We sell liquid-handling modules to small analyser makers through lab-automation dealers, and they keep asking for a self-contained single-channel pipetting head: a stepper-driven linear unit that draws liquid into a disposable tip by air displacement, then pushes the tip off. Plan on 800 a year. Parts and assembly should come to about €250, because the big makers build their own above that.

It hangs nozzle down on the customer's vertical carriage, held by two M3 screws 44 mm apart into a flat face on the module. Keep it within 185 mm long at any point of its stroke, 60 mm wide and 32 mm thick, not counting the tip or the customer's cable plug, and under 400 g. The tips hold 300 microlitres; their socket is 5.35 mm at the mouth and narrows by 1 mm in diameter over 20 mm. Picking one up puts up to 40 N on the nozzle, and a tight one takes 30 N to strip. I want a full 300 microlitres drawn in a second, steps of half a microlitre or finer, and 1% accuracy at full volume after calibration. Supply is 24 V at up to 1 A, with RS-485 for commands.

It works indoors at 15 to 30 °C, and the nozzle end gets wiped with alcohol. The host has to know if a tip is missing or still on, if it's blocked, and if the drive hasn't moved as told. Dealers' technicians will do the service, so whatever touches the tips must come off from the front without opening the drive, and the module will be taken off its carriage and refitted many times.

The designer's answer:

**What the tip asks of the drive**

Three cases set the sizes: drawing 300 µl in 1 s, taking 40 N up the nozzle, and stripping a tip at 30 N. Pipetting is light work and stripping is heavy, but they never happen together.

1. **One actuator does both jobs.** A second motor for stripping would need its own driver, leads and space, which the €250 aim argues against. The end of the piston's stroke strips the tip instead. The 20 mm stroke divides into 0.5 mm free, 2 mm for air gaps, 10.6 mm of pipetting, 1.5 mm of blow-out and 5.4 mm of ejection.

2. **The piston is 6 mm across.** It displaces 28.3 µl a mm, so 300 µl takes 10.6 mm. With a 2.54 mm lead and 200 steps a turn, a full step is 0.0127 mm, or 0.36 µl. At 12.7 mm/s the draw takes 0.84 s. On the same screw, a 5 mm piston would take 1.2 s and an 8 mm piston would move 0.64 µl a full step; each misses a target.

3. **The motor is a size 11 non-captive stepper.** It is 28 mm square; a size 14, at 35 mm, breaks the 32 mm limit. The screw passes right through, so its front end drives the piston and its rear end is free to drive the ejector. A captive shaft comes out only at the front, where the cylinder is in the way. The motor gives 50 N at full speed and 84 N at 2 mm/s.

**Getting the force round the motor**

4. **A yoke on the screw's rear end carries a push rod beside the motor.** The rod runs in two bushes 33 mm apart and also keeps the screw from turning. It is 22.1 mm from the screw, so a tight tip puts 30 × 22.1 = 663 N mm on the yoke. If the screw took all of it, its 3.6 mm root would see 663 / 4.58 mm³ = 145 MPa; stainless 303 yields at about 240 MPa. Each tight tip brings this load on and off, a swing of ±73 MPa. Doubled for the thread's notch, that is still under the steel's fatigue limit, also about 240 MPa.

5. **The nozzle sits beside the cylinder, 21.2 mm from the screw.** With the nozzle in line with the piston, the push rod would act on the stripping sleeve 22 mm off its axis and tend to jam it. Here the offset is 6.2 mm. A 2 mm cross drilling joins chamber and nozzle, and the pressure sensor closes its outer end, so no plug is needed.

6. **Tips are broken loose slowly.** The tip's 30 N, 7.8 N of spring and about 2.6 N of seal friction make 40 N. Guide friction from the yoke's moment raises this to an estimated 62 N, or 74 N on dry guides, still to be tested. That is too much at full speed, but within the 84 N at 2 mm/s.

**Holding, sensing and releasing the tip**

7. **The nozzle grips on two lands.** The tip's mouth rests 20 mm from the body. At the 5 mm bead, 9 mm deeper, the socket is 4.90 mm, so the bead is 0.1 mm tight. The end of the 5.3 mm shank is 0.08 mm tight and keeps the tip straight. At this taper both let go within about 2 mm, and the sleeve pushes 5.4 mm.

8. **The sleeve floats between two springs.** A seated tip presses it 3 mm back, which brings a bright flag in front of a reflective sensor. A missing or unstripped tip therefore shows without a separate probe. The springs press on the tip with only 1.1 N.

**Keeping small volumes honest**

9. **A spring loads both the nut and the seal.** It gives 4.1 to 7.8 N, more than the seal's friction, and so takes up the nut's backlash. Its fixed end presses the O-ring on the gland's floor through a sliding retainer, so the ring can't shuttle when the piston reverses. The 9.2 mm gland squeezes the 1.8 mm cord by 11%.

10. **Current drops to a third at rest.** Motor heat falls from 4.2 W to 4.2 / 9 = 0.5 W, which matters because warmth expands the air cushion.

**Frame and electronics**

11. **One aluminium body holds cylinder, motor, nozzle and guides.** Its volume is about 39 cm³, or 106 g; in stainless steel it would be about 310 g and break the mass limit. Wire inserts line the two M3 mounting holes, because bare aluminium threads wear with repeated refitting.

12. **One board carries the driver and three of the four sensors.** Home switch, tip sensor and pressure sensor are soldered where they work. The fourth, an encoder on the motor's rotor, shows lost steps. Only the motor and encoder need leads, four each, and none crosses a moving joint. They loop in the gap beside the motor. At the board the encoder's plug has five ways, so it can't enter the motor's four-way header.

**Making it at 800 a year**

- Pump body: 6061-T6 milled from one block in five set-ups, then anodised black. No casting tool to pay for, and the bores need machining anyway. Inside corners that the cutter has to turn are rounded.
- Yoke: 6061-T6 milled from flat bar, both seats reamed in one set-up.
- Piston, nozzle, push rod, ejector rod, spring guide: turned stainless 303. The piston and push rod are ground.
- Slider and seal retainer: turned acetal, simple rings that don't justify moulds.
- Ejector sleeve: moulded acetal, the one mould here, because its two off-centre gussets are slow to machine. Bore and thread are finished afterwards.
- Springs: coiled stainless 304. Board: four-layer FR4, 115.4 × 27 × 1.6 mm. After soldering, its outer face, its front edge and the pressure sensor's joints get a two-part polyurethane coating, because alcohol softens the commoner acrylic. The host connector, the screw seats and the sensor's port are masked. Round the sensor the coating stays inside the body's 5.2 mm pocket, so that the board still lies flat.
- Bought: actuator with encoder, bushes, FKM O-rings, inserts, sensors, connectors, screws.

**Putting it together**

1. Fit the inserts. Press the front bush through the empty rear seat, then the rear bush.
2. Fit the ejector rod, its two springs and the spring guide.
3. Put the greased O-ring, retainer and spring down the bore.
4. Press the slider on the piston and lock the piston on the screw.
5. Seat the actuator and tighten four M2.5 screws. One sits behind the cross arm and rides in on the bit through a 5 mm hole.
6. Fit the nozzle over its O-ring, slide on the sleeve and turn the ejector rod into it.
7. Press the push rod into the yoke, pass it through the bushes and lock the yoke with its set screw.
8. Plug in both harnesses with the board lying beside the body, then screw the board on. Test for leaks and calibrate by weighing water.

For service, sleeve and nozzle come off from the front. The piston seal needs board, yoke and actuator off first.

**Check against the brief**

- Length: met, 164.6 mm of 185 with the yoke fully back.
- Width: met, within 52.4 mm of 60. Thickness: met, 28.6 mm of 32. The host's plug enters from the mounting side behind the motor's face, so the carriage plate must leave room there.
- Mass: met on an estimate of 330 g against 400 g; weigh the first unit.
- Mounting: met, two M3 threads 44 mm apart, lined with inserts for refitting.
- 300 µl in a second: to be tested; 0.84 s at running speed leaves 0.16 s for the ramps.
- Step: met, 0.36 µl against 0.5 µl.
- 1% accuracy: to be tested, at 15 and at 30 °C.
- 40 N pick-up: met. The smallest area it crosses, the nozzle collar's seat on the body, sees 40 / 13.2 mm² = 3 MPa, where 6061-T6 yields at about 270 MPa. The nozzle's offset adds 848 / 44 = 19 N sideways at each mounting screw, and its 14.3 mm from the mounting face up to 572 / 44 = 13 N of pull. An M3 tightened to 1 kN holds about 150 N sideways by friction alone.
- 30 N strip: to be tested; dry guides leave only 10 N in hand.
- Supply: met, about 6 W at 24 V, or 0.25 A of the 1 A. RS-485 is on the board.
- Tip, blockage and lost-motion sensing: provided; thresholds to be tested.
- Front service: met. A spanner on the ejector rod's flats, behind the sleeve, frees the sleeve; the nozzle then unscrews by its own flats.
- Alcohol: met for the stainless nozzle and acetal sleeve, not yet for the board, which has no cover and ends 0.6 mm behind the body's front face. Its polyurethane coating covers the outer face, the front edge and the pressure sensor's solder joints, which alcohol can reach by creeping between board and body. Before release the coating must be proved by wiping a running module; until then wiping must stay ahead of the body.
- €250: not costed. One motor, one board and one mould serve it. Before release, parts and assembly must be priced at 800 a year, first the actuator with its encoder, the milled body and the board.

Two trade-offs remain. The board's rear 58 mm stands free behind its last screw, so the motor's and encoder's plugs must not be pushed in once it is fitted; the host's plug pushes along the board, where it is stiff. The sleeve stops 3.6 mm short of the bead's widest point, so tips with an inner ring don't suit this nozzle.

design.py (build123d, millimetres) builds the pieces and their assembly, and ends with product, the parts list, where each made piece names the folder of its shop programs. Its other words: bodies: what moves as one, the first standing still; joins: how the copies of a body hold; joints: a tree, each at 0 in the pose drawn; stops: copies that meet at the end of a range; couples: gears, screws, belts and cables; followers: pushed along until they touch; springs: their two ends; cables: drawn only; order: each copy with the way it comes from, and how far; show: about six seconds of the product at work; part_of: the larger machine; yearly: how many are made in a year; spec: the ratings, loads, sizes and flows of such a product; drives: what moves each axis; tools: tool points with their payload; unit: two parts of one bought reducer or screw; tolerances: datums, sizes and fits that matter, by piece. Part 1 of 2:

FILE: design.py
"""Single-channel air-displacement pipetting module.

A non-captive stepper pushes a piston in the pump body. A yoke on the screw's rear end carries the push rod,
which keeps the screw from turning and, in the last 5.4 mm of the stroke, drives the sleeve that strips the tip.
Two opposed springs hold the bare sleeve in mid-travel; a seated tip presses it back, which the ejector sensor sees.
y runs along the screw from the motor's face toward the nozzle; sizes in x and z are taken from the screw's axis.
"""
import math

from build123d import *


# Travel
stroke_back, stroke_on = 17.6, 2.4  # the hard stops
sleeve_back, sleeve_on = 3, 3  # a seated tip presses the sleeve right back; going forward the plunger meets its stop first
volume_zero, rated_microlitres = -4.5, 300  # 1.5 of blow-out ahead of the zero; 2 mm behind full volume take air gaps, 0.5 stays free
lead = 2.54  # 0.0127 a full step

# Pump body
body_size, body_length = 28.6, 63
half = body_size / 2
flange_thick = 3
wing_top = 7.95
belly = 8.7  # the underside, just clear of the flange screws' heads
rib_half, rib_start = 6.35, 9.3
arm_start, arm_radius = 40.2, 3.5
board_x = -28.7
lug_top, lug_radius = -2.3, 3.2
rear_lug_y = (1.5, 7.6)
head_room_x, head_room_radius = -16.6, 2.2  # for the flange screw beside the rear lug
front_lug_y = 34
relief_deep, relief_end, relief_top = 1.4, 46, 2
mount_y = (12, 56)
insert_d, insert_length, insert_sunk = 3.65, 4.5, 0.1  # M3 wire insert, 1.5 d
insert_hole = ((insert_d, 5.4), (3.15, 6.3))
wing_holes = ((10.5, 17.5), (10.5, 43.5), (-10.5, 30.5))
wing_hole_d, wing_hole_chamfer = 4, 0.6
lead_in, edge_break = 0.3, 0.2

# Motor face: NEMA 11
motor_size, bolt_square, pilot_d, pilot_high = 28, 23, 22, 2
bolt_spots = [(sx * bolt_square / 2, sz * bolt_square / 2) for sx in (-1, 1) for sz in (-1, 1)]
pilot_deep, clear_m25 = 2.4, 2.9
key_way_d, key_way_drop = 5, 0.5  # the flange screw behind the cross arm rides through it on the bit; dropped for a wall above it
key_way_x, key_way_z = -bolt_square / 2, bolt_square / 2 - key_way_drop

# Cylinder: (diameter, depth from the motor's face)
guide_bore = (12, 38)
gland_bore = (9.2, 40.3)  # squeezes an ISO 3601 O-ring 6 x 1.8 by 11%
chamber_bore = (6.8, 61.5)  # its floor is the plunger's forward stop
vent_d, vent_y = 2, 30

# Air passage from the chamber past the nozzle to the pressure sensor
passage_d, passage_y, passage_end = 2, 53.5, -2.7
sensor_pocket, sensor_lead_in = (5.2, 0.85), 0.25  # for an MS5837
sensor_bore = ((3.25, 3.1), (3.05, 3.6))  # pilots its 3.1 collar within 0.08 and squeezes its O-ring by 28%
nozzle_x = -21.2
nozzle_seal = (7.1, 0.8)  # squeezes an O-ring 5 x 1 by 20%
nozzle_port = ((5, 9.2), (4.2, 10.8))  # M5

# Guides of the push rod and the ejector rod
rod_z = -6.2
bush_bore, bush_length, bush_press = 3.05, 4, 0.06  # catalogue bushes; the bore as pressed in
front_bush_d, rear_bush_d = 5, 6  # the front bush and its ram pass straight through the empty rear seat
front_bush_drill, rear_bush_drill, rod_clear_d = (4.8, 4.5), 5.8, 3.6
front_seat_sink = (5.7, 118)  # lead-in: diameter, angle
front_bush_y = front_lug_y + front_bush_drill[1] - bush_length
ejector_x, ejector_z = -24, 6.1
ejector_pocket_d, ejector_web_y, ejector_clear_d = 4.6, (52, 54), 2.9  # a spring bears on each side of the web

# Board and its three screws, (y, z)
board_y, board_half, board_thick = (-53, 62.4), 13.5, 1.6
board_screws = ((43.5, 10.5), (59.3, -10.5), (5.2, -10.5))
board_tap = ((2.5, 4.7), (2.05, 5.5))  # M2.5
board_hole_d = 2.9  # lets the pressure sensor centre the board
washer_d, washer_thick = 5.1, 0.6
screw_length = 6

# Piston, slider and seal
piston_y, piston_d = pilot_high + stroke_back, 6  # 28.3 microlitres a mm
piston_length = chamber_bore[1] - stroke_on - piston_y
piston_flange_d, piston_flange_thick, piston_flats = 9.5, 1.5, 8
piston_tap = ((3, 6), (2.5, 7.5))  # M3
slider_d, slider_thick, slider_length, slider_bore, slider_press = 11.85, 1, 5.5, 6.5, 0.06
spigot_d = 9.3  # centres the spring
# The retainer slides in the bore and lifts out with the spring. Its flange stays clear of the shoulder,
# so that the spring's whole force holds the O-ring on the gland's floor and the ring can't shuttle.
piston_seal, seal_wide = (piston_d, 1.8), 1.9  # bore and cord; its width when squeezed and loaded
retainer_thick, retainer_float, retainer_spigot, retainer_nose_d, retainer_hole = 1, 0.3, 5, 9.1, 6.2
slider_y = piston_y + piston_flange_thick
spring_seat_y = guide_bore[1] - retainer_float - retainer_thick
retainer_y = spring_seat_y - retainer_spigot
retainer_length = gland_bore[1] - seal_wide - retainer_y
# Springs: wire, outside diameter, active coils, free length, fitted length
# The preload spring gives 4.1 to 7.8 N against 2.6 N of greased seal friction, at 350 to 660 MPa, and keeps EN 13906's room between its coils at the stop
preload_spring = (0.7, 11.2, 10, 55, spring_seat_y - slider_y - slider_thick)

# Nozzle, measured from the body's front face. It takes a 300 microlitre tip whose socket is 5.35 at the mouth and tapers 1 in 20.
# The tip seats up to the sleeve, 0.1 tight on the bead and 0.08 on the shank's end, which keeps it straight.
# Both let go within 3 mm; the sleeve pushes it 5.4.
nozzle_stud, nozzle_relief = 8, (3.8, 1.6)
nozzle_collar_d, nozzle_collar_length, nozzle_flats, nozzle_flat_length = 8.2, 5, 7, 3.5
nozzle_shank_d, nozzle_shank_end, nozzle_cone = 5.3, 22.7, 0.6
nozzle_neck_d, bead_d, bead_at, bead_blend, nozzle_length = 4.6, 5, 29, 3, 31.2
nozzle_bore, nozzle_back_bore = 1.5, (2, 22.5)

# Ejector sleeve, measured from its rear face
sleeve_y = body_length + nozzle_collar_length + sleeve_back
sleeve_d, sleeve_length, sleeve_bore, draft_angle = 7.9, 15, 5.4, 0.7
boss_d, boss_back = 4.8, 4.5
gusset_back, gusset_length, gusset_point, gusset_lean, gusset_root, gusset_end = 2, 10.7, 3.1, 1.1, 0.65, 0.06
pad_d, pad_thick, collar_room_d = 4, 1.5, 8.6
boss_tap = ((2, 4), (1.6, 4.6))  # M2; it ends well under the gusset's slope

# Ejector rod: an M2 stud at each end, and a collar whose flats a spanner reaches behind the sleeve, which then comes off to the front
ejector_spring = (0.3, 3.9, 8, 14, 8.5)  # the pair presses on a seated tip with 1.1 N
ejector_rod_d, ejector_collar_d, ejector_flats = 2.5, 4, (3, 3)  # flats: across, length
ejector_thread_d, ejector_stud, ejector_relief = 2, 3.6, (1.5, 0.8)
ejector_rod_y = ejector_web_y[0] - sleeve_on  # the shoulder for the spring guide
ejector_collar = (ejector_web_y[1] + ejector_spring[4] - ejector_rod_y, sleeve_y - boss_back - ejector_rod_y)
# Spring guide: its head is the sensor's flag, and passes 1 mm from the sensor when a tip is on
guide_y, guide_head_d, guide_d, guide_tap = 40, 4, 3.1, ((2, 4.8), (1.6, 5.8))
guide_head, guide_length = ejector_web_y[0] - ejector_spring[4] - guide_y, ejector_rod_y - guide_y

# Yoke and push rod
yoke_y, yoke_thick, yoke_half, yoke_end = -46.4, 6.35, 6.35, 8.8
flag_end, flag_thick, yoke_web = -26.6, 1.5, -20.5  # 0.75 free on each side in the home switch
yoke_lobe, yoke_knee, yoke_radius = 4, -6, 2.2
yoke_seat_d, yoke_screw_length = 4.8, 6  # takes the lead screw's solid end; an M3 set screw sits in a notch of it
screw_seated, screw_notch = 6, (1.7, 2.4)  # the notch's floor: from the axis, width
push_rod_d, push_rod_press, push_rod_nose = 2.96, 0.03, (0.35, 1)  # the pressed end is plain; its lead-in: depth, length
rod_seat = ((3, 4.8), (2.8, 5.3), (1.5, yoke_thick))  # the rod pushes on the floor; the hole behind it takes a drift
rod_seat_sink = 0.6
push_rod_y = yoke_y - rod_seat[1][1]
push_rod_length = sleeve_y - gusset_back - push_rod_y

# Actuator, measured back from the motor's face
stator_from, stator_to, motor_length, notch_from = 7.2, 24.8, 31.8, 29.2
cap_chamfer, stator_chamfer, corner_blend, notch_size = 1.1, 1.8, 1.2, 5.4
label_size, label_radius, label_at, label_thick = 22.5, 2.8, 15.1, 0.1
rotor_d, air_gap, rotor_teeth, magnet_thick = 15.8, 0.1, 50, 1.6
winding_d, pole_wide, shoe_d, liner_thick, coil_build = 24.6, 2.6, 18, 0.4, 1.6
bearing_bore, bearing_d, bearing_wide, bearing_at = 8, 16, 5, (0.5, 25.5)  # 688
# Spring, seal and tip all push the rotor rearward: the rear bearing seats on a solid shoulder, and the wave washer lies ahead of the front one
wave_high, bearing_relief = 0.5, (12, 0.5)  # the relief clears the inner ring: diameter, depth
shaft_d, shaft_bore, hub_d = 10, 5.2, 6.35
nut_length, nut_thread, nut_journal = 29.5, 12, 5  # its plain rear end guides the screw and takes the yoke's moment
screw_d, screw_root_d, screw_stud = 4.76, 3.6, 5  # the thread runs out through the stud's shoulder, so that the screw enters the nut from behind
screw_front = piston_y - yoke_y + screw_seated
encoder_d, encoder_cap_d = 27.4, 25.4
encoder_base_to, encoder_step, encoder_to, encoder_hole_d = 33.2, 40, 43.5, 7.5
encoder_tab_x, encoder_board_at, encoder_plug_at = -15.6, 35, 37.6
encoder_screws = ((0, 10), (0, -10))
grommet_at, grommet_size = 28, (2.6, 9, 6.2)

# Sensors and connectors on the board, (y, z)
home_spot, home_size, home_slot = (yoke_y - yoke_thick / 2, yoke_half - flag_thick / 2), (6.2, 12.4, 6.6), (3, 5.6)
ejector_sensor_spot = (38, ejector_z)  # looks at the spring guide's head
motor_header_spot, encoder_header_spot = (-19.3, 9.6), (-32, 9.6)
host_spot = (-40.3, 8.9)
plug_pitch, header_high, plug_floor, plug_high = 1.25, 4.7, 1.6, 5.9  # Molex PicoBlade
header_wide, header_lengths, plug_lengths = 3.7, (6.05, 3.25, 1.85, 4.85), (1.89, 3.05)  # beyond the row of pins: foot, shroud, mouth, tabs; body, rim
lead_ways = 4
encoder_ways = 5  # four leads and an empty way, 1.25 longer, so that the encoder's plug can't enter the motor's header
wire_d = 0.95

UP, DOWN, FORWARD, BACK, RIGHT, LEFT = (0, 0, 1), (0, 0, -1), (0, 1, 0), (0, -1, 0), (1, 0, 0), (-1, 0, 0)
BOTTOM = (Align.CENTER, Align.CENTER, Align.MIN)


def half_section(*corners):
    """The sketch of a round piece about z, through (radius, z) corners."""
    with BuildSketch(Plane.XZ) as section:
        Polygon(*corners, align=None)
    return section.sketch


def hole(*steps, chamfer=0):
    """A stepped hole along +z from its mouth; each step is (diameter, depth), the widest first."""
    mouth = steps[0][0] / 2
    corners, start = [(0, 0), (mouth + chamfer, 0)] + [(mouth, chamfer)] * (chamfer > 0), None
    for d, depth in steps:
        corners += [(d / 2, start)] * (start is not None) + [(d / 2, depth)]
        start = depth
    with BuildPart() as room:
        revolve(half_section(*corners, (0, start)), Axis.Z)
    return room.part


def sink(spots, way, *steps, chamfer=0):
    """Cuts such a hole into the piece being built, at each spot."""
    room = hole(*steps, chamfer=chamfer)
    with Locations(*[Plane(spot, z_dir=way).location for spot in spots]):
        add(room, mode=Mode.SUBTRACT)


def block(xs, ys, zs, mode=Mode.ADD):
    """Adds a box between the given faces to the piece being built."""
    with Locations((min(xs), min(ys), min(zs))):
        Box(abs(xs[1] - xs[0]), abs(ys[1] - ys[0]), abs(zs[1] - zs[0]), align=(Align.MIN,) * 3, mode=mode)


def ring(outside, inside, z0, z1, mode=Mode.ADD):
    """Adds a ring about z to the piece being built."""
    revolve(half_section((inside / 2, z0), (outside / 2, z0), (outside / 2, z1), (inside / 2, z1)), Axis.Z, mode=mode)


# ---------------------------------------------------------------- made pieces

def make_pump_body():
    with BuildPart() as body:
        block((-half, half), (0, flange_thick), (-half, half))
        block((-half, half), (0, body_length), (-belly, wing_top))
        # Mounting rib and cross arm: one L-shaped face for the host
        with BuildSketch(Plane.XY.offset(wing_top)) as rib:
            Polygon((-rib_half, rib_start), (rib_half, rib_start), (rib_half, body_length), (-half, body_length),
                    (-half, arm_start), (-rib_half, arm_start), align=None)
            fillet(rib.vertices().sort_by_distance((-rib_half, arm_start, 0))[0], arm_radius)
        extrude(amount=half - wing_top)
        # Cross arm with the front lug, and the rear lug that carries the board
        with BuildSketch(Plane.YZ.offset(board_x)) as side:
            Polygon((front_lug_y, -half), (body_length, -half), (body_length, half), (arm_start, half),
                    (arm_start, lug_top), (front_lug_y, lug_top), align=None)
            fillet(side.vertices().sort_by_distance((arm_start, lug_top, 0))[0], lug_radius)
        extrude(amount=-half - board_x)
        block((board_x, -half), rear_lug_y, (-half, lug_top))
        mounting_face = body.faces().filter_by(Plane.XY).group_by(Axis.Z)[-1].sort_by(SortBy.AREA)[-1]
        chamfer(mounting_face.edges(), edge_break)
        with BuildSketch(Plane.XY.offset(-half)) as head_room:
            Polygon((head_room_x, flange_thick), (0, flange_thick), (0, rib_start), (head_room_x, rib_start), align=None)
            fillet(head_room.vertices().sort_by_distance((head_room_x, flange_thick, 0))[0], head_room_radius)
        extrude(amount=half - belly, mode=Mode.SUBTRACT)
        # Relief over the board's parts
        with BuildSketch(Plane.YZ.offset(board_x)) as relief:
            Polygon((front_lug_y, -half), (relief_end, -half), (relief_end, relief_top), (front_lug_y, relief_top), align=None)
            fillet(relief.vertices().sort_by_distance((relief_end, relief_top, 0))[0], lug_radius)
        extrude(amount=relief_deep, mode=Mode.SUBTRACT)
        # Motor seat and cylinder
        sink([(0, 0, 0)], FORWARD, (pilot_d, pilot_deep), chamfer=lead_in)
        sink([(0, pilot_deep, 0)], FORWARD, (guide_bore[0], guide_bore[1] - pilot_deep), chamfer=lead_in)
        sink([(0, guide_bore[1], 0)], FORWARD, *[(d, y - guide_bore[1]) for d, y in (gland_bore, chamber_bore)], chamfer=lead_in)
        sink([(x, 0, z) for x, z in bolt_spots], FORWARD, (clear_m25, flange_thick))
        sink([(key_way_x, body_length, key_way_z)], BACK, (key_way_d, body_length - arm_start + arm_radius))
        sink([(0, vent_y, -belly)], UP, (vent_d, belly))
        # Air passage, sensor seat and nozzle port
        sink([(board_x, passage_y, 0)], RIGHT, sensor_pocket, (passage_d, passage_end - board_x))
        sink([(board_x + sensor_pocket[1], passage_y, 0)], RIGHT, *[(d, x - sensor_pocket[1]) for d, x in sensor_bore], chamfer=sensor_lead_in)
        sink([(nozzle_x, body_length, 0)], BACK, nozzle_seal, *nozzle_port)
        # Push rod's way, and the pockets for the ejector rod's springs
        sink([(nozzle_x, rear_lug_y[0], rod_z)], FORWARD, (rear_bush_d, rear_lug_y[1] - rear_lug_y[0]), chamfer=lead_in)
        sink([(nozzle_x, front_lug_y, rod_z)], FORWARD, (front_bush_d, bush_length), front_bush_drill)
        with Locations(Plane((nozzle_x, front_lug_y, rod_z), z_dir=FORWARD)):
            sink_r = front_seat_sink[0] / 2
            Cone(sink_r, 0, sink_r / math.tan(math.radians(front_seat_sink[1] / 2)), align=BOTTOM, mode=Mode.SUBTRACT)
        sink([(nozzle_x, body_length, rod_z)], BACK, (rod_clear_d, body_length - front_lug_y))
        sink([(ejector_x, arm_start, ejector_z)], FORWARD, (ejector_pocket_d, ejector_web_y[0] - arm_start))
        sink([(ejector_x, body_length, ejector_z)], BACK, (ejector_pocket_d, body_length - ejector_web_y[1]), (ejector_clear_d, body_length - arm_start))
        # Fastening holes
        sink([(0, y, half) for y in mount_y], DOWN, *insert_hole, chamfer=lead_in)
        sink([(x, y, wing_top) for x, y in wing_holes], DOWN, (wing_hole_d, wing_top + belly), chamfer=wing_hole_chamfer)
        sink([(board_x, y, z) for y, z in board_screws], RIGHT, *board_tap)
    return body.part


def yoke_outline():
    """The yoke seen from behind: home flag at the top left, the push rod's lobe below it."""
    lobe_left, lobe_top, lobe_bottom = nozzle_x - yoke_lobe, rod_z + yoke_lobe, rod_z - yoke_lobe
    with BuildSketch() as outline:
        Polygon((yoke_end, -yoke_half), (yoke_end, yoke_half), (flag_end, yoke_half), (flag_end, yoke_half - flag_thick),
                (yoke_web, yoke_half - flag_thick), (yoke_web, lobe_top), (lobe_left, lobe_top), (lobe_left, lobe_bottom),
                (nozzle_x + yoke_lobe, lobe_bottom), (yoke_knee, -yoke_half), align=None)
        fillet([v for v in outline.vertices() if min(abs(v.X - yoke_web), abs(v.X - yoke_knee)) < 0.01], yoke_radius)
    return outline.sketch


def make_yoke():
    with BuildPart() as yoke:
        extrude(yoke_outline(), amount=yoke_thick, dir=UP)
        sink([(0, 0, 0)], UP, (yoke_seat_d, yoke_thick), chamfer=lead_in)
        sink([(0, 0, yoke_thick)], DOWN, (yoke_seat_d, yoke_thick), chamfer=lead_in)
        sink([(nozzle_x, rod_z, 0)], UP, *rod_seat, chamfer=lead_in)
        sink([(nozzle_x, rod_z, yoke_thick)], DOWN, (rod_seat[2][0], yoke_thick), chamfer=rod_seat_sink)
        sink([(yoke_end, 0, yoke_thick / 2)], LEFT, (3, yoke_end))
    return yoke.part


def make_push_rod():
    r, seat_r, seated = push_rod_d / 2, (rod_seat[0][0] + push_rod_press) / 2, rod_seat[1][1]
    with BuildPart() as rod:
        revolve(half_section((0, 0), (seat_r - push_rod_nose[0], 0), (seat_r, push_rod_nose[1]), (seat_r, seated), (r, seated),
                             (r, push_rod_length - lead_in), (r - lead_in, push_rod_length), (0, push_rod_length)), Axis.Z)
    return rod.part


def make_piston():
    r, seat_r, seat_end = piston_d / 2, (slider_bore + slider_press) / 2, piston_flange_thick + slider_length
    with BuildPart() as piston:
        revolve(half_section((0, 0), (piston_flange_d / 2, 0), (piston_flange_d / 2, piston_flange_thick), (seat_r, piston_flange_thick),
                             (seat_r, seat_end - 2 * lead_in), (r, seat_end), (r, piston_length - 2 * lead_in),
                             (r - lead_in, piston_length), (0, piston_length)), Axis.Z)
        block((-piston_flange_d, piston_flange_d), (-piston_flats / 2, piston_flats / 2), (0, piston_length), Mode.INTERSECT)
        sink([(0, 0, 0)], UP, *piston_tap)
    return piston.part


def make_slider():
    with BuildPart() as slider:
        revolve(half_section((0, 0), (slider_d / 2, 0), (slider_d / 2, slider_thick), (spigot_d / 2, slider_thick),
                             (spigot_d / 2, slider_length - lead_in), (spigot_d / 2 - lead_in, slider_length), (0, slider_length)), Axis.Z)
        sink([(0, 0, 0)], UP, (slider_bore, slider_length), chamfer=lead_in)
    return slider.part


def make_seal_retainer():
    r, nose_r, flange_to = slider_d / 2, retainer_nose_d / 2, retainer_spigot + retainer_thick
    with BuildPart() as retainer:
        revolve(half_section((0, 0), (spigot_d / 2 - lead_in, 0), (spigot_d / 2, lead_in), (spigot_d / 2, retainer_spigot), (r, retainer_spigot),
                             (r, flange_to), (nose_r, flange_to), (nose_r, retainer_length), (0, retainer_length)), Axis.Z)
        sink([(0, 0, 0)], UP, (retainer_hole, retainer_length), chamfer=lead_in)
    return retainer.part


def bead_points():
    """(radius, z) where the nozzle's neck ends, where its blend meets the ball-shaped bead, and where the bead meets the end face."""
    r, neck_r = bead_d / 2, nozzle_neck_d / 2
    slant = math.acos((neck_r + bead_blend) / (r + bead_blend))
    return ((neck_r, bead_at - (r + bead_blend) * math.sin(slant)), (r * math.cos(slant), bead_at - r * math.sin(slant)),
            (math.sqrt(r ** 2 - (nozzle_length - bead_at) ** 2), nozzle_length))


def make_nozzle():
    stud_r, relief_r, relief = nozzle_port[0][0] / 2, nozzle_relief[0] / 2, nozzle_relief[1]
    collar_r, shank_r, neck_r = nozzle_collar_d / 2, nozzle_shank_d / 2, nozzle_neck_d / 2
    neck_end, bead_start, bead_end = bead_points()
    with BuildPart() as nozzle:
        with BuildSketch(Plane.XZ):
            with BuildLine():
                Polyline(bead_end, (0, nozzle_length), (0, -nozzle_stud), (stud_r - 2 * lead_in, -nozzle_stud), (stud_r, 2 * lead_in - nozzle_stud),
                         (stud_r, -relief), (relief_r, -relief), (relief_r, 0), (collar_r, 0), (collar_r, nozzle_collar_length - lead_in),
                         (collar_r - lead_in, nozzle_collar_length), (shank_r, nozzle_collar_length), (shank_r, nozzle_shank_end),
                         (neck_r, nozzle_shank_end + nozzle_cone), neck_end)
                TangentArc(neck_end, bead_start, tangent=(0, 1))
                ThreePointArc(bead_start, (bead_d / 2, bead_at), bead_end)
            make_face()
        revolve(axis=Axis.Z)
        for side in (-1, 1):
            block((-collar_r, collar_r), (side * nozzle_flats / 2, side * collar_r),
                  (nozzle_collar_length - nozzle_flat_length, nozzle_collar_length), Mode.SUBTRACT)
        sink([(0, 0, -nozzle_stud)], UP, nozzle_back_bore, (nozzle_bore, nozzle_stud + nozzle_length))
    return nozzle.part


def gusset_section(eye, eye_d, z, size=1.0, lean=0.0):
    """A gusset cut across at z: round at its eye, narrower where it enters the sleeve, and shrunk by size toward its point."""
    r, root, root_half = eye_d / 2, sleeve_bore / 2 - lead_in, gusset_root * eye_d / 2
    reach, point = eye.length, Vector(gusset_point, lean)
    corners = [point + (Vector(p) - point) * size for p in ((root, root_half), (reach, r), (reach + r, 0), (reach, -r), (root, -root_half))]
    with BuildSketch(Plane.XY.offset(z).rotated((0, 0, math.degrees(math.atan2(eye.Y, eye.X))))) as section:
        with BuildLine():
            ThreePointArc(*corners[1:4])
            Polyline(corners[3], corners[4], corners[0], corners[1])
        make_face()
    return section.sketch


def collar_room():
    """The room that the gussets leave round the nozzle's collar."""
    return half_section((0, 0), (collar_room_d / 2, 0), (collar_room_d / 2 + lead_in, -boss_back), (0, -boss_back))


def sleeve_moulding():
    """The sleeve without its holes. It parts where the gussets are widest."""
    slope = math.tan(math.radians(draft_angle))
    r, front_r = sleeve_d / 2, sleeve_d / 2 - sleeve_length * slope
    boss, pad = Vector(ejector_x - nozzle_x, -ejector_z), Vector(0, -rod_z)
    with BuildPart() as sleeve:
        revolve(half_section((0, 0), (r, 0), (front_r, sleeve_length - lead_in), (front_r - lead_in, sleeve_length), (0, sleeve_length)), Axis.Z)
        # Upper gusset, with the boss for the ejector rod
        loft([gusset_section(boss, boss_d, -boss_back, 0.96), gusset_section(boss, boss_d, -gusset_back),
              gusset_section(boss, boss_d, gusset_length, gusset_end, gusset_lean)], ruled=True)
        # Lower gusset, whose pad the push rod meets
        loft([gusset_section(pad, pad_d, -gusset_back), gusset_section(pad, pad_d, pad_thick - gusset_back, 0.96),
              gusset_section(pad, pad_d, gusset_length, gusset_end)], ruled=True)
        revolve(collar_room(), Axis.Z, mode=Mode.SUBTRACT)
    return sleeve.part


def make_ejector_sleeve():
    with BuildPart() as sleeve:
        add(sleeve_moulding())
        sink([(0, 0, 0)], UP, (sleeve_bore, sleeve_length), chamfer=lead_in)
        sink([(ejector_x - nozzle_x, -ejector_z, -boss_back)], UP, *boss_tap)
    return sleeve.part


def make_ejector_rod():
    r, collar_r, stud_r, (collar_from, collar_to) = ejector_rod_d / 2, ejector_collar_d / 2, ejector_thread_d / 2, ejector_collar
    end = collar_to + ejector_stud
    with BuildPart() as rod:
        revolve(half_section((0, -ejector_stud), (stud_r - lead_in, -ejector_stud), (stud_r, lead_in - ejector_stud), (stud_r, 0), (r, 0),
                             (r, collar_from), (collar_r, collar_from), (collar_r, collar_to), (stud_r, collar_to),
                             (stud_r, end - lead_in), (stud_r - lead_in, end), (0, end)), Axis.Z)
        for z in (-ejector_relief[1], collar_to):
            ring(ejector_thread_d, ejector_relief[0], z, z + ejector_relief[1], Mode.SUBTRACT)
        for side in (-1, 1):
            block((-collar_r, collar_r), (side * ejector_flats[0] / 2, side * ejector_collar_d), (collar_to - ejector_flats[1], end), Mode.SUBTRACT)
    return rod.part


def make_spring_guide():
    """Seats the rear ejector spring; its nose ends the sleeve's forward travel."""
    r, head_r = guide_d / 2, guide_head_d / 2
    with BuildPart() as guide:
        revolve(half_section((0, 0), (head_r, 0), (head_r, guide_head), (r, guide_head), (r, guide_length), (0, guide_length)), Axis.Z)
        sink([(0, 0, guide_length)], DOWN, *guide_tap)
    return guide.part


def coil_spring(wire, outside, coils, free, fitted):
    with BuildPart() as spring:
        ring(outside, outside - 2 * wire, 0, fitted)
    return spring.part


def make_preload_spring():
    return coil_spring(*preload_spring)


def make_ejector_spring():
    return coil_spring(*ejector_spring)


def make_controller_board():
    """x runs back along the module, y up; the outer face is on top."""
    with BuildPart() as board:
        block((-board_y[1], -board_y[0]), (-board_half, board_half), (0, board_thick))
        sink([(-y, z, 0) for y, z in board_screws], UP, (board_hole_d, board_thick))
    return board.part


# ---------------------------------------------------------------- the actuator, bought as one unit; z runs back from its face
# Poles, coils, rotor, bearings and the encoder's board and disc are those of a size 11 hybrid stepper

def motor_section(corner):
    with BuildSketch() as section:
        Rectangle(motor_size, motor_size)
        chamfer(section.vertices(), corner)
        fillet(section.vertices(), corner_blend)
    return section.sketch


def pole_section(outside):
    """Eight poles with their shoes inside a ring."""
    with BuildSketch() as section:
        Circle(shoe_d / 2)
        with PolarLocations(shoe_d / 2, 8, start_angle=22.5):
            Rectangle(4, 1.2, mode=Mode.SUBTRACT)
        with PolarLocations((shoe_d + winding_d) / 4, 8):
            Rectangle((winding_d - shoe_d) / 2 + 1, pole_wide)
        Circle(rotor_d / 2 + air_gap, mode=Mode.SUBTRACT)
        Circle(outside / 2, mode=Mode.INTERSECT)
    return section.sketch


def make_motor_front_cap():
    with BuildPart() as cap:
        extrude(motor_section(cap_chamfer), amount=stator_from)
        with Locations((0, 0, -pilot_high)):
            Cylinder(pilot_d / 2 - 0.02, pilot_high, align=BOTTOM)
        sink([(0, 0, stator_from)], DOWN, (winding_d, 2.4), (bearing_d, stator_from - bearing_at[0] + wave_high), (6, stator_from + pilot_high))
        sink([(x, y, 0) for x, y in bolt_spots], UP, (2.5, 3.9), (2, stator_from))
    return cap.part


def make_motor_stator():
    length = stator_to - stator_from
    with BuildPart() as stator:
        with BuildSketch():
            add(motor_section(stator_chamfer))
            Circle(winding_d / 2, mode=Mode.SUBTRACT)
            add(pole_section(winding_d + 1))
            for tooth in (-1.5, -0.5, 0.5, 1.5):
                with PolarLocations(rotor_d / 2 + air_gap, 8, start_angle=tooth * 360 / rotor_teeth):
                    Rectangle(0.8, 0.5, mode=Mode.SUBTRACT)
            with Locations(*bolt_spots):
                Circle(1.1, mode=Mode.SUBTRACT)
        extrude(amount=length)
    return stator.part


def make_motor_insulator():
    with BuildPart() as liner:
        with BuildSketch():
            Circle(winding_d / 2 - 0.1)
            Circle(winding_d / 2 - 0.5, mode=Mode.SUBTRACT)
            add(pole_section(winding_d - 0.6))
            Circle(bearing_d / 2 + 0.5, mode=Mode.SUBTRACT)
        extrude(amount=liner_thick)
    return liner.part


def make_motor_coil():
    """Wound round one pole, which points along x."""
    window = stator_to - stator_from + 2 * liner_thick
    with BuildPart() as coil:
        with BuildSketch(Plane.YZ.offset(shoe_d / 2 + 0.1)):
            RectangleRounded(pole_wide + 2 * coil_build, window + 2 * coil_build, coil_build)
            Rectangle(pole_wide, window, mode=Mode.SUBTRACT)
        extrude(amount=2.3)
    return coil.part


def make_motor_rear_cap():
    length, shoulder = motor_length - stator_to, bearing_at[1] + bearing_wide - stator_to
    with BuildPart() as cap:
        extrude(motor_section(cap_chamfer), amount=length)
        with BuildSketch(Plane.XY.offset(notch_from - stator_to)):
            with GridLocations(motor_size, motor_size, 2, 2):
                RectangleRounded(2 * notch_size, 2 * notch_size, 2)
        extrude(amount=length, mode=Mode.SUBTRACT)
        sink([(0, 0, 0)], UP, (winding_d, 2.4), (bearing_d, shoulder), (bearing_relief[0], shoulder + bearing_relief[1]), (7, length))
        sink([(x, y, 0) for x, y in bolt_spots], UP, (2.2, length))
        sink([(x, y, length) for x, y in encoder_screws], DOWN, (2, 3.8))
        block((-motor_size / 2, -bearing_d / 2 - 2), (-3, 3), (0, grommet_at + 1 - stator_to), Mode.SUBTRACT)  # way out for the leads
    return cap.part


def make_lead_grommet():
    out, wide, long = grommet_size
    with BuildPart() as grommet:
        block((-motor_size / 2 - out, -motor_size / 2), (-wide / 2, wide / 2), (-long / 2, long / 2))
        fillet(grommet.edges().filter_by(Axis.Z).group_by(Axis.X)[0], 1)
        block((-motor_size / 2, 1.4 - motor_size / 2), (-3, 3), (-long / 2, 1))
    return grommet.part


def make_motor_label():
    with BuildPart() as label:
        with BuildSketch():
            RectangleRounded(label_size, label_size, label_radius)
        extrude(amount=label_thick)
    return label.part


def make_rotor_shaft():
    front, rear = bearing_at
    with BuildPart() as shaft:
        revolve(half_section((hub_d / 2, front), (bearing_bore / 2, front), (bearing_bore / 2, front + bearing_wide), (shaft_d / 2, front + bearing_wide),
                             (shaft_d / 2, rear), (bearing_bore / 2, rear), (bearing_bore / 2, rear + bearing_wide), (hub_d / 2, rear + bearing_wide),
                             (hub_d / 2, encoder_step + 1), (shaft_bore / 2, encoder_step + 1), (shaft_bore / 2, front + nut_length),
                             (hub_d / 2, front + nut_length)), Axis.Z)
    return shaft.part


def make_rotor_nut():
    with BuildPart() as nut:
        ring(hub_d, screw_d + 0.06, 0, nut_length)
        ring(shaft_bore, screw_d, nut_thread, nut_length - nut_journal, Mode.SUBTRACT)
    return nut.part


def make_rotor_half():
    with BuildPart() as rotor:
        with BuildSketch():
            Circle(rotor_d / 2)
            Circle(shaft_d / 2, mode=Mode.SUBTRACT)
            with PolarLocations(rotor_d / 2, rotor_teeth):
                Rectangle(0.9, 0.5, mode=Mode.SUBTRACT)
        extrude(amount=(stator_to - stator_from - magnet_thick) / 2)
    return rotor.part


def make_rotor_magnet():
    with BuildPart() as magnet:
        ring(rotor_d - 1.2, shaft_d, 0, magnet_thick)
    return magnet.part


def make_bearing_inner_ring():
    with BuildPart() as inner:
        ring(10.6, bearing_bore, 0, bearing_wide)
    return inner.part


def make_bearing_outer_ring():
    """With its balls and shields"""
    with BuildPart() as outer:
        ring(bearing_d, 10.7, 0, bearing_wide)
        for z in (0, bearing_wide - lead_in):
            ring(bearing_d - 2.2, 10.7, z, z + lead_in, Mode.SUBTRACT)
    return outer.part


def make_wave_washer():
    with BuildPart() as washer:
        ring(bearing_d - 0.2, 13, 0, wave_high)
    return washer.part


def make_lead_screw():
    """z runs forward from the rear end: a solid seat for the yoke with its notch, a rolled two-start thread, an M3 stud for the piston."""
    r, stud_r = screw_d / 2, piston_tap[0][0] / 2
    turns, rest = divmod(screw_front - screw_seated, lead)
    (floor, wide), notch_z = screw_notch, screw_seated - yoke_thick / 2
    with BuildSketch() as lobes:  # the thread's flanks as a twisted ellipse
        Ellipse(r - 0.05, screw_root_d / 2)
    with BuildPart() as screw:
        revolve(half_section((0, 0), (r - lead_in, 0), (r, lead_in), (r, screw_seated), (0, screw_seated)), Axis.Z)
        flank = wide / 2 + r - floor
        extrude(half_section((floor, notch_z - wide / 2), (r, notch_z - flank), (r, notch_z + flank), (floor, notch_z + wide / 2)),
                amount=r, both=True, mode=Mode.SUBTRACT)
        for k, length in enumerate([lead] * int(turns) + [rest]):
            with Locations((0, 0, screw_seated + k * lead)):
                add(Solid.extrude_linear_with_rotation(lobes.face(), (0, 0, 0), (0, 0, length), 360 * length / lead))
        with Locations((0, 0, screw_front)):
            Cylinder(stud_r, screw_stud, align=BOTTOM)
    return screw.part


def make_encoder_base():
    with BuildPart() as base:
        ring(encoder_d, encoder_hole_d, motor_length, encoder_base_to)
        block((encoder_tab_x, -11.5), (-5, 5), (motor_length, encoder_board_at))
        for side in (-1, 1):  # latches for the cover
            block((-1.9, 1.9), (side * (encoder_d / 2 - 1.3), side * (encoder_d / 2 - 0.3)), (encoder_base_to, 36.5))
            block((-1.2, 1.2), (side * (encoder_d / 2 - 0.8), side * encoder_d), (motor_length, encoder_base_to), Mode.SUBTRACT)
        sink([(x, y, motor_length) for x, y in encoder_screws], UP, (2.2, encoder_base_to - motor_length))
    return base.part


def make_encoder_board():
    with BuildPart() as board:
        ring(23, encoder_hole_d, encoder_board_at, encoder_board_at + 0.8)
        block((encoder_tab_x + 0.3, -10), (-4.8, 4.8), (encoder_board_at, encoder_board_at + 0.8))
        block((5, 8), (-2, 2), (encoder_board_at + 0.8, encoder_board_at + 2.2))  # reflective sensor
    return board.part


def make_encoder_socket():
    """Side-entry PicoBlade header on the encoder's board; its mouth faces -x."""
    with BuildPart() as socket:
        block((0, header_high), (-3.5, 3.5), (-1.8, 1.8))
        block((0, header_high - plug_floor), (-2.8, 2.8), (-1.2, 1.2), Mode.SUBTRACT)
    return socket.part


def make_encoder_disc():
    with BuildPart() as disc:
        ring(17, hub_d, encoder_step - 1, encoder_step - 0.4)
        ring(9, hub_d, encoder_step - 0.4, encoder_step + 1)
    return disc.part


def make_encoder_cover():
    r, cap_r, wall = encoder_d / 2, encoder_cap_d / 2, 1.1
    with BuildPart() as cover:
        revolve(half_section((r - wall, encoder_base_to), (r, encoder_base_to), (r, encoder_step), (cap_r, encoder_step), (cap_r, encoder_to - lead_in),
                             (cap_r - lead_in, encoder_to), (encoder_hole_d / 2, encoder_to), (encoder_hole_d / 2, encoder_to - wall),
                             (cap_r - wall, encoder_to - wall), (cap_r - wall, encoder_step - wall), (r - wall, encoder_step - wall)), Axis.Z)
        block((-r - 0.1, 0.8 - cap_r), (-4.5, 4.5), (encoder_step - 0.6, encoder_to))  # hood over the socket
        block((-encoder_d, -10), (-5.05, 5.05), (encoder_base_to, encoder_step - 0.6), Mode.SUBTRACT)
        for side in (-1, 1):  # latch windows and their mould slots
            block((-2, 2), (side * (r - 2), side * encoder_d), (encoder_base_to, 36.6), Mode.SUBTRACT)
            block((-1.2, 1.2), (side * (cap_r + 0.2), side * encoder_d), (36.6, encoder_step), Mode.SUBTRACT)
    return cover.part


# ---------------------------------------------------------------- other bought pieces

def shank(d, length):
    revolve(half_section((0, 0), (d / 2, 0), (d / 2, 0.12 * d - length), (0.38 * d, -length), (0, -length)), Axis.Z)


def make_cap_screw():
    with BuildPart() as screw:
        revolve(half_section((0, 0), (2.25, 0), (2.25, 2.25), (2.05, 2.5), (0, 2.5)), Axis.Z)
        shank(2.5, screw_length)
        with BuildSketch(Plane.XY.offset(2.5)):
            RegularPolygon(1, 6, major_radius=False)
        extrude(amount=-1.4, mode=Mode.SUBTRACT)
    return screw.part


def make_set_screw():
    with BuildPart() as screw:
        shank(3, yoke_screw_length)
        with BuildSketch():
            RegularPolygon(0.75, 6, major_radius=False)
        extrude(amount=-2, mode=Mode.SUBTRACT)
    return screw.part


def pan_screw(d, head_high, length):
    with BuildPart() as screw:
        Cylinder(d, head_high, align=BOTTOM)
        fillet(screw.edges().sort_by(Axis.Z)[-1], 0.55 * head_high)
        shank(d, length)
        with BuildSketch(Plane.XY.offset(head_high)):
            Rectangle(1.1 * d, 0.24 * d)
            Rectangle(0.24 * d, 1.1 * d)
        extrude(amount=-0.6 * head_high, mode=Mode.SUBTRACT)
    return screw.part


def make_board_screw():
    return pan_screw(2.5, 2.1, screw_length)


def make_tie_screw():
    return pan_screw(2, 1.6, 25)


def make_encoder_screw():
    return pan_screw(2, 1.6, 4)


def make_lock_washer():
    with BuildPart() as washer:
        ring(washer_d, 2.6, 0, washer_thick)
        block((0, washer_d), (-0.15, 0.15), (0, washer_thick), Mode.SUBTRACT)
    return washer.part


def make_thread_insert():
    with BuildPart() as insert:
        ring(insert_d, 3, 0, insert_length)
    return insert.part


def rod_bush(seat_d):
    with BuildPart() as bush:
        Cylinder((seat_d + bush_press) / 2, bush_length, align=BOTTOM)
        chamfer(bush.edges().filter_by(GeomType.CIRCLE), 2 * lead_in)
        sink([(0, 0, 0)], UP, (bush_bore, bush_length), chamfer=edge_break)
    return bush.part


def o_ring(bore, cord):
    with BuildPart() as seal:
        Torus((bore + cord) / 2, cord / 2)
    return seal.part


def make_pressure_sensor():
    """MS5837: a ceramic base and a steel port with a waist for its O-ring."""
    with BuildPart() as sensor:
        Box(3.3, 3.3, 0.7, align=BOTTOM)
        revolve(half_section((1.55, 0.7), (1.55, 1.3), (1.05, 1.3), (1.05, 2.45), (1.4, 2.45), (1.4, 2.75), (0.8, 2.75), (0.8, 2), (0, 2), (0, 0.7)), Axis.Z)
    return sensor.part


def make_home_switch():
    with BuildPart() as switch:
        Box(*home_size, align=BOTTOM)
        with Locations((0, 0, home_size[2] - home_slot[1])):
            Box(home_size[0], *home_slot, align=BOTTOM, mode=Mode.SUBTRACT)
    return switch.part


def make_ejector_sensor():
    with BuildPart() as sensor:
        Box(3.3, 2.7, 1.7, align=BOTTOM)
        with GridLocations(1.8, 3.6, 2, 2):
            Box(0.5, 1.2, 0.2, align=BOTTOM)
    return sensor.part


def picoblade_header(ways):
    """Molex PicoBlade 53398, top entry."""
    row = (ways - 1) * plug_pitch
    foot, shroud, mouth, tabs = (row + more for more in header_lengths)
    with BuildPart() as header:
        Box(foot, header_wide, 2.8, align=BOTTOM)
        Box(shroud, header_wide, header_high, align=BOTTOM)
        block((-mouth / 2, mouth / 2), (-1.2, 1.2), (plug_floor, header_high), Mode.SUBTRACT)
        with Locations((0, header_wide / 2, 2.9)), GridLocations(row - plug_pitch, 0, 2, 1):
            Box(1, 0.8, 1, mode=Mode.SUBTRACT)
            Box(0.2, 0.8, header_high, align=BOTTOM, mode=Mode.SUBTRACT)  # slits from the latch windows to the mouth
        with Locations((0, header_wide / 2, 1.4)):
            with GridLocations(plug_pitch, 0, ways + 2, 1):
                Box(0.4, 0.6, 0.5, mode=Mode.SUBTRACT)
            with GridLocations(tabs, 0, 2, 1):  # pockets of the solder tabs
                Box(0.6, 0.6, 1.2, mode=Mode.SUBTRACT)
        with Locations((0, 2.2, 0)), GridLocations(plug_pitch, 0, ways, 1):
            Box(0.3, 0.8, 0.8, align=BOTTOM)
    return header.part


def picoblade_plug(ways):
    """Molex PicoBlade 51021; its rim stays above the header."""
    body, rim = ((ways - 1) * plug_pitch + more for more in plug_lengths)
    with BuildPart() as plug:
        Box(body, 2.4, plug_high - plug_floor, align=BOTTOM)
        block((-rim / 2, rim / 2), (-1.6, 1.6), (header_high + 0.3 - plug_floor, plug_high - plug_floor))
    return plug.part


def make_header():
    return picoblade_header(lead_ways)


def make_plug():
    return picoblade_plug(lead_ways)


def make_encoder_header():
    return picoblade_header(encoder_ways)


def make_encoder_plug():
    return picoblade_plug(encoder_ways)


def make_host_header():
    """Four ways at 2 mm pitch, side entry, with a latch ramp; its mouth faces the board's upper edge."""
    with BuildPart() as header:
        Box(11.9, 7.6, 5, align=BOTTOM)
        block((-4.9, 4.9), (-2, 3.8), (0.6, 4.1), Mode.SUBTRACT)
        with Locations(*[((k - 1.5) * 2, 0, 2.2) for k in range(4)]):
            Box(0.5, 5, 0.5)
        with BuildSketch(Plane.XZ):
            Polygon((2.2, 5), (5.9, 5), (5.9, 6.4), (4.2, 6.4), align=None)
        extrude(amount=2, both=True)
    return header.part


# ---------------------------------------------------------------- places

def spot(x, y, z):
    """From the screw's axis to the floor's frame."""
    return [x, y, z + half]


def forward(x, y, z):
    """A piece's z points to the nozzle."""
    return Location(spot(x, y, z), (-90, 0, 0))


def rearward(x, y, z):
    """A piece's z points to the yoke."""
    return Location(spot(x, y, z), (90, 0, 0))


def inner_face(y, z, above=0):
    return Plane(spot(board_x + above, y, z), x_dir=FORWARD, z_dir=RIGHT).location


def outer_face(y, z, above=0):
    return Plane(spot(board_x - board_thick - above, y, z), x_dir=BACK, z_dir=LEFT).location

stator_middle = (stator_from + stator_to) / 2
socket_x = encoder_tab_x - 0.7

if __name__ == "__main__":
    cap_screw, board_screw, tie_screw, encoder_screw = make_cap_screw(), make_board_screw(), make_tie_screw(), make_encoder_screw()
    spring, insert, washer, plug = make_ejector_spring(), make_thread_insert(), make_lock_washer(), make_plug()
    coil, insulator, rotor_half = make_motor_coil(), make_motor_insulator(), make_rotor_half()
    inner_ring, outer_ring = make_bearing_inner_ring(), make_bearing_outer_ring()
    motor = rearward(0, 0, 0)
    assembly = Compound(children=[
        Location(spot(0, 0, 0)) * make_pump_body(),  # Pump body-1
        *[Location(spot(0, y, half - insert_sunk - insert_length)) * insert for y in mount_y],  # Thread insert
        forward(nozzle_x, front_bush_y, rod_z) * rod_bush(front_bush_d),  # Front rod bush-1
        forward(nozzle_x, rear_lug_y[0], rod_z) * rod_bush(rear_bush_d),  # Rear rod bush-1
        forward(0, gland_bore[1] - seal_wide / 2, 0) * o_ring(*piston_seal),  # Piston O-ring-1
        forward(0, retainer_y, 0) * make_seal_retainer(),  # Seal retainer-1
        forward(0, slider_y + slider_thick, 0) * make_preload_spring(),  # Preload spring-1
        forward(0, piston_y, 0) * make_piston(),  # Piston-1
        forward(0, slider_y, 0) * make_slider(),  # Slider-1
        motor * make_motor_front_cap(),  # Motor front cap-1
        motor * Pos(0, 0, stator_from) * make_motor_stator(),  # Motor stator-1
        *[motor * Pos(0, 0, z) * insulator for z in (stator_from - liner_thick, stator_to)],  # Motor insulator
        *[motor * Pos(0, 0, stator_middle) * Rot(0, 0, 45 * k) * coil for k in range(8)],  # Motor coil
        motor * Pos(0, 0, stator_to) * make_motor_rear_cap(),  # Motor rear cap-1
        *[motor * Pos(x, y, notch_from) * tie_screw for x, y in bolt_spots],  # Tie screw
        motor * Pos(0, 0, grommet_at) * make_lead_grommet(),  # Lead grommet-1
        Location(spot(0, -label_at, motor_size / 2)) * make_motor_label(),  # Motor label-1
        *[motor * Pos(0, 0, z) * outer_ring for z in bearing_at],  # Bearing outer ring
        *[motor * Pos(0, 0, z) * inner_ring for z in bearing_at],  # Bearing inner ring
        motor * Pos(0, 0, bearing_at[0] - wave_high) * make_wave_washer(),  # Wave washer-1
        motor * make_rotor_shaft(),  # Rotor shaft-1
        motor * Pos(0, 0, bearing_at[0]) * make_rotor_nut(),  # Rotor nut-1
        motor * Pos(0, 0, stator_from) * rotor_half,  # Motor rotor half-1
        motor * Pos(0, 0, stator_middle + magnet_thick / 2) * Rot(0, 0, 180 / rotor_teeth) * rotor_half,  # Motor rotor half-2
        motor * Pos(0, 0, stator_middle - magnet_thick / 2) * make_rotor_magnet(),  # Rotor magnet-1
        forward(0, yoke_y - screw_seated, 0) * make_lead_screw(),  # Lead screw-1
        motor * make_encoder_base(),  # Encoder base-1
        *[motor * Pos(x, y, encoder_base_to) * encoder_screw for x, y in encoder_screws],  # Encoder screw
        motor * make_encoder_board(),  # Encoder board-1
        motor * Pos(socket_x, 0, encoder_plug_at) * make_encoder_socket(),  # Encoder socket-1
        motor * make_encoder_disc(),  # Encoder disc-1
        motor * make_encoder_cover(),  # Encoder cover-1
        *[forward(x, flange_thick, z) * cap_screw for x, z in bolt_spots],  # Flange screw
        forward(nozzle_x, body_length - nozzle_seal[1] / 2, 0) * o_ring(5, 1),  # Nozzle O-ring-1
        forward(nozzle_x, body_length, 0) * make_nozzle(),  # Nozzle-1
        forward(nozzle_x, sleeve_y, 0) * make_ejector_sleeve(),  # Ejector sleeve-1
        forward(ejector_x, ejector_rod_y, ejector_z) * make_ejector_rod(),  # Ejector rod-1
        forward(ejector_x, guide_y, ejector_z) * make_spring_guide(),  # Spring guide-1
        *[forward(ejector_x, y, ejector_z) * spring for y in (guide_y + guide_head, ejector_web_y[1])],  # Ejector spring
        rearward(0, yoke_y, 0) * make_yoke(),  # Yoke-1
        forward(nozzle_x, push_rod_y, rod_z) * make_push_rod(),  # Push rod-1
        Plane(spot(screw_notch[0] + yoke_screw_length, yoke_y - yoke_thick / 2, 0), z_dir=RIGHT).location * make_set_screw(),  # Yoke screw, thread lock-1
        outer_face(0, 0, -board_thick) * make_controller_board(),  # Controller board-1
        inner_face(passage_y, 0) * make_pressure_sensor(),  # Pressure sensor-1
        inner_face(passage_y, 0, 1.9) * o_ring(2, 0.8),  # Sensor O-ring-1
        inner_face(*home_spot) * make_home_switch(),  # Home switch-1
        inner_face(*ejector_sensor_spot) * make_ejector_sensor(),  # Ejector sensor-1
        inner_face(*motor_header_spot) * make_header(),  # Header-1
        inner_face(*encoder_header_spot) * make_encoder_header(),  # Encoder header-1
        outer_face(*host_spot) * make_host_header(),  # Host connector-1
        *[outer_face(y, z) * washer for y, z in board_screws],  # Lock washer
        *[outer_face(y, z, washer_thick) * board_screw for y, z in board_screws],  # Board screw
        inner_face(*motor_header_spot, plug_floor) * plug,  # Plug-1
        inner_face(*encoder_header_spot, plug_floor) * make_encoder_plug(),  # Encoder plug-1
        Plane(spot(socket_x + header_high - plug_floor, -encoder_plug_at, 0), x_dir=UP, z_dir=LEFT).location * plug,  # Plug-2
    ])


def lead_wire(colour, plug, pin, end, loop):
    """One lead from a plug on the board, round its loop in the gap beside the motor, to the motor or the encoder. Pin 1 is the rearmost."""
    (y, z), ways = plug
    start = spot(board_x + plug_high, y + (pin - (ways + 1) / 2) * plug_pitch, z)
    return {"d": wire_d, "finish": f"{colour} plastic",
            "through": [["frame", start, RIGHT], *[["frame", spot(*p)] for p in loop], ["frame", spot(*end), RIGHT]]}


def grommet_way(pin):
    return -motor_size / 2 - grommet_size[0], -grommet_at, (pin - 1.5) * plug_pitch


def encoder_way(pin):
    return socket_x + header_high - plug_high, -encoder_plug_at, (pin - 1.5) * plug_pitch


motor_plug, encoder_plug = (motor_header_spot, lead_ways), (encoder_header_spot, encoder_ways)

ACTUATOR = "Haydon Kerk 28F43-05 non-captive NEMA 11 stepper motor and lead screw, 5 V 0.42 A, 2.54 mm lead, with 300-line encoder"
# Its parts: material, finish, grams a copy, copies
actuator_parts = {
    "Motor front cap": ("aluminium", "#17171a paint", 10.5, 1), "Motor stator": ("steel", "#2b2a2a paint", 53.5, 1),
    "Motor insulator": ("PA6", "white plastic", 0.1, 2), "Motor coil": ("copper", "copper", 1.4, 8),
    "Motor rear cap": ("aluminium", "#17171a paint", 8.5, 1), "Tie screw": ("steel", "chrome", 0.7, 4),
    "Lead grommet": ("PA6", "#8a8468 plastic", 0.2, 1), "Motor label": ("PET", "#c4c8cc plastic", 0.1, 1),
    "Bearing outer ring": ("steel", "steel", 2.4, 2), "Bearing inner ring": ("steel", "steel", 1.2, 2), "Wave washer": ("spring steel", "steel", 0.1, 1),
    "Rotor shaft": ("aluminium", "aluminium", 3.1, 1), "Rotor nut": ("acetal (POM)", "black plastic", 0.5, 1),
    "Motor rotor half": ("steel", "steel", 6.6, 2), "Rotor magnet": ("steel", "nickel", 1.1, 1), "Lead screw": ("stainless steel 303", "stainless steel", 8.1, 1),
    "Encoder base": ("PC", "#262628 plastic", 2, 1), "Encoder screw": ("steel", "steel", 0.2, 2), "Encoder board": ("FR4", "#5c6428 plastic", 2, 1),
    "Encoder socket": ("PA6", "#e2dfcc plastic", 0.2, 1), "Encoder disc": ("aluminium", "aluminium", 1, 1), "Encoder cover": ("PC", "#262628 plastic", 2.5, 1),
}


def thread(male, d, pitch, start, end):
    return {"male": male, "d": d, "pitch": pitch, "from": list(start), "to": list(end)}


def copies(name, count):
    return [f"{name}-{k + 1}" for k in range(count)]


actuator_threads = {
    "Motor front cap": [thread(False, 2.5, 0.45, (x, y, 0), (x, y, 3.9)) for x, y in bolt_spots],
    "Lead screw": [thread(True, 3, 0.5, (0, 0, screw_front), (0, 0, screw_front + screw_stud))],
}
black_anodised = {"material": "aluminium 6061-T6", "finish": "#161618 anodised"}
black_acetal = {"material": "acetal (POM)", "finish": "#141416 plastic"}
stainless = {"material": "stainless steel 303", "finish": "stainless steel"}
spring_wire = {"material": "stainless steel 304", "finish": "stainless steel"}

product = {
    "name": "Single-channel air-displacement pipetting module",
    "yearly": 800,
    "part_of": "laboratory pipetting robot",
    "pieces": {
        "Pump body": {"folder": "pump_body", **black_anodised, "threads": [
            thread(False, 5, 0.8, (nozzle_x, body_length - nozzle_seal[1], 0), (nozzle_x, body_length - nozzle_port[0][1], 0))]},
        "Yoke": {"folder": "yoke", **black_anodised, "finish": "#060608 anodised", "threads": [
            thread(False, 3, 0.5, (yoke_end, 0, yoke_thick / 2), (yoke_seat_d / 2, 0, yoke_thick / 2))]},
        "Push rod": {"folder": "push_rod", **stainless, "finish": "blackened steel"},
        "Piston": {"folder": "piston", **stainless},
        "Slider": {"folder": "slider", "material": "acetal (POM)", "finish": "white plastic"},
        "Seal retainer": {"folder": "seal_retainer", "material": "acetal (POM)", "finish": "white plastic"},
        "Nozzle": {"folder": "nozzle", **stainless, "threads": [thread(True, 5, 0.8, (0, 0, -nozzle_stud), (0, 0, -nozzle_relief[1]))]},
        "Ejector sleeve": {"folder": "ejector_sleeve", **black_acetal, "threads": [
            thread(False, 2, 0.4, (ejector_x - nozzle_x, -ejector_z, -boss_back), (ejector_x - nozzle_x, -ejector_z, boss_tap[0][1] - boss_back))]},
        "Ejector rod": {"folder": "ejector_rod", **stainless, "threads": [
            thread(True, 2, 0.4, (0, 0, -ejector_stud), (0, 0, -ejector_relief[1])),
            thread(True, 2, 0.4, (0, 0, ejector_collar[1] + ejector_stud), (0, 0, ejector_collar[1] + ejector_relief[1]))]},
        "Spring guide": {"folder": "spring_guide", **stainless, "threads": [thread(False, 2, 0.4, (0, 0, guide_length), (0, 0, guide_length - guide_tap[0][1]))]},
        "Preload spring": {"folder": "preload_spring", **spring_wire},
        "Ejector spring": {"folder": "ejector_spring", **spring_wire},
        "Controller board": {"folder": "controller_board", "material": "FR4", "finish": "#5c6a34 plastic"},
        **{name: {"bought": ACTUATOR, "material": material, "finish": finish, "grams": grams, **({"threads": actuator_threads[name]} if name in actuator_threads else {})}
           for name, (material, finish, grams, _) in actuator_parts.items()},
        "Flange screw": {"bought": "ISO4762 M2.5x6", "finish": "stainless steel"},
        "Yoke screw, thread lock": {"bought": "ISO4026 M3x6", "finish": "stainless steel"},
        "Board screw": {"bought": "ISO7045 M2.5x6", "finish": "stainless steel"},
        "Lock washer": {"bought": "split lock washer M2.5, DIN 127", "material": "stainless steel 304", "finish": "stainless steel", "grams": 0.1},
        "Thread insert": {"bought": "wire thread insert M3 x 4.5, DIN 8140", "material": "stainless steel 304", "finish": "stainless steel", "grams": 0.1,
                          "threads": [thread(True, insert_d, 0.5, (0, 0, 0), (0, 0, insert_length)), thread(False, 3, 0.5, (0, 0, 0), (0, 0, insert_length))]},
        "Front rod bush": {"bought": "plain bush 3 x 5 x 4, iglidur M250", "material": "PA6", "finish": "#1c1c1e plastic", "grams": 0.06},
        "Rear rod bush": {"bought": "plain bush 3 x 6 x 4, iglidur M250", "material": "PA6", "finish": "#1c1c1e plastic", "grams": 0.1},
        "Piston O-ring": {"bought": "ORING 6x1.8", "material": "rubber FKM"},  # 70 Shore A; runs in a film of silicone grease
        "Nozzle O-ring": {"bought": "ORING 5x1", "material": "rubber FKM"},
        "Sensor O-ring": {"bought": "ORING 2x0.8", "material": "rubber FKM"},
        "Pressure sensor": {"bought": "MS5837-02BA pressure sensor, 3.3 V, 300 to 1200 mbar", "material": "stainless steel 316", "finish": "stainless steel", "grams": 0.1},
        "Home switch": {"bought": "slotted optical switch, 3 mm gap, 20 mA", "material": "PC", "finish": "#060608 plastic", "grams": 0.5},
        "Ejector sensor": {"bought": "QRE1113GR reflective optical sensor, 20 mA", "material": "PC", "finish": "#38383c plastic", "grams": 0.1},
        "Header": {"bought": "Molex PicoBlade 53398-0471 header, 4 ways, 1 A", "material": "PA6", "finish": "#dcdcc4 plastic", "grams": 0.2},
        "Plug": {"bought": "Molex PicoBlade 51021-0400 plug, 4 ways, 1 A", "material": "PA6", "finish": "#eeeade plastic", "grams": 0.1},
        "Encoder header": {"bought": "Molex PicoBlade 53398-0571 header, 5 ways, 1 A", "material": "PA6", "finish": "#dcdcc4 plastic", "grams": 0.2},
        "Encoder plug": {"bought": "Molex PicoBlade 51021-0500 plug, 5 ways, 1 A", "material": "PA6", "finish": "#eeeade plastic", "grams": 0.1},
        "Host connector": {"bought": "latching header, 4 ways, 2 mm pitch, 2 A", "material": "PA6", "finish": "black plastic", "grams": 0.5},
    },
    "bodies": {
        "frame": ["Pump body-1"],
        "plunger": ["Lead screw-1", "Piston-1", "Slider-1", "Yoke-1", "Push rod-1", "Yoke screw, thread lock-1"],
        "rotor": ["Rotor shaft-1", "Rotor nut-1", *copies("Motor rotor half", 2), "Rotor magnet-1", *copies("Bearing inner ring", 2), "Encoder disc-1"],
        "ejector": ["Ejector sleeve-1", "Ejector rod-1", "Spring guide-1"],
    },
    "joins": [
        ["Front rod bush-1", "Pump body-1", "press"],  # to the floor of its seat
        ["Rear rod bush-1", "Pump body-1", "press"],  # flush with the lug
        ["Slider-1", "Piston-1", "press"],  # on a knurl, and against the flange under the spring
        ["Push rod-1", "Yoke-1", "press"],  # to the floor of its seat
        ["Spring guide-1", "Ejector rod-1", "glue"],  # screwed to the shoulder, with thread lock
        ["Piston-1", "Lead screw-1", "glue"],  # screwed to the shoulder, with thread lock
        *[[screw, "Motor front cap-1", "glue"] for screw in copies("Flange screw", 4)],  # screwed, with thread lock
        *[[part, "Controller board-1", "solder"] for part in ("Pressure sensor-1", "Home switch-1", "Ejector sensor-1", "Host connector-1", "Header-1", "Encoder header-1")],
        *[[*pair, "press"] for pair in (("Plug-1", "Header-1"), ("Plug-2", "Encoder socket-1"), ("Encoder plug-1", "Encoder header-1"))],  # plugged by hand, held by a friction lock
    ],
    "joints": [
        {"name": "plunger", "type": "slide", "on": "frame", "moves": "plunger", "at": spot(0, piston_y, 0), "axis": FORWARD, "range": [-stroke_back, stroke_on]},
        {"name": "rotor", "type": "hinge", "on": "frame", "moves": "rotor", "at": spot(0, -stator_middle, 0), "axis": FORWARD},
        {"name": "ejector", "type": "slide", "on": "frame", "moves": "ejector", "at": spot(nozzle_x, sleeve_y, 0), "axis": FORWARD, "range": [-sleeve_back, sleeve_on]},
    ],
    # The stepper's thrust falls with speed: 90 N at a crawl, 84 N at 2 mm/s, 50 N at full speed. Pipetting asks 11 N.
    # Tips are broken loose at 2 mm/s. With springs, seal and all guides, a 15 N tip asks 35 N and a tight one of 30 N asks 62 N (74 N on dry guides).
    # The tight tip's moment on the yoke puts 110 MPa on the screw's solid root and 100 MPa on the plain rod.
    "drives": [{"joint": "plunger", "by": ["Motor stator-1", "Motor rotor half-1"], "rated": 50, "peak": 90, "speed": 12.7, "brake": False}],
    "couples": [{"follows": "rotor", "drive": "plunger", "ratio": -360 / lead, "between": ["Rotor nut-1", "Lead screw-1"], "unit": True}],
    # The rear spring brings the sleeve back after the rod as far as 0; the next tip presses it on to its rear stop
    "followers": [{"joint": "ejector", "between": ["Ejector sleeve-1", "Push rod-1"], "toward": -1}],
    "stops": [
        {"joint": "plunger", "at": -stroke_back, "between": ["Piston-1", "Motor front cap-1"]},
        {"joint": "plunger", "at": stroke_on, "between": ["Piston-1", "Pump body-1"]},
        {"joint": "ejector", "at": -sleeve_back, "between": ["Ejector sleeve-1", "Nozzle-1"]},
        {"joint": "ejector", "at": sleeve_on, "between": ["Spring guide-1", "Pump body-1"]},
    ],
    "springs": [
        {"copy": "Preload spring-1", "from": ["plunger", spot(0, slider_y + slider_thick, 0)], "to": ["frame", spot(0, spring_seat_y, 0)]},
        {"copy": "Ejector spring-1", "from": ["ejector", spot(ejector_x, guide_y + guide_head, ejector_z)], "to": ["frame", spot(ejector_x, ejector_web_y[0], ejector_z)]},
        {"copy": "Ejector spring-2", "from": ["frame", spot(ejector_x, ejector_web_y[1], ejector_z)], "to": ["ejector", spot(ejector_x, ejector_rod_y + ejector_collar[0], ejector_z)]},
    ],
    "tools": [{"on": "Nozzle-1", "at": spot(nozzle_x, body_length + nozzle_length, 0), "payload_kg": 0.001}],  # a 300 microlitre tip, full
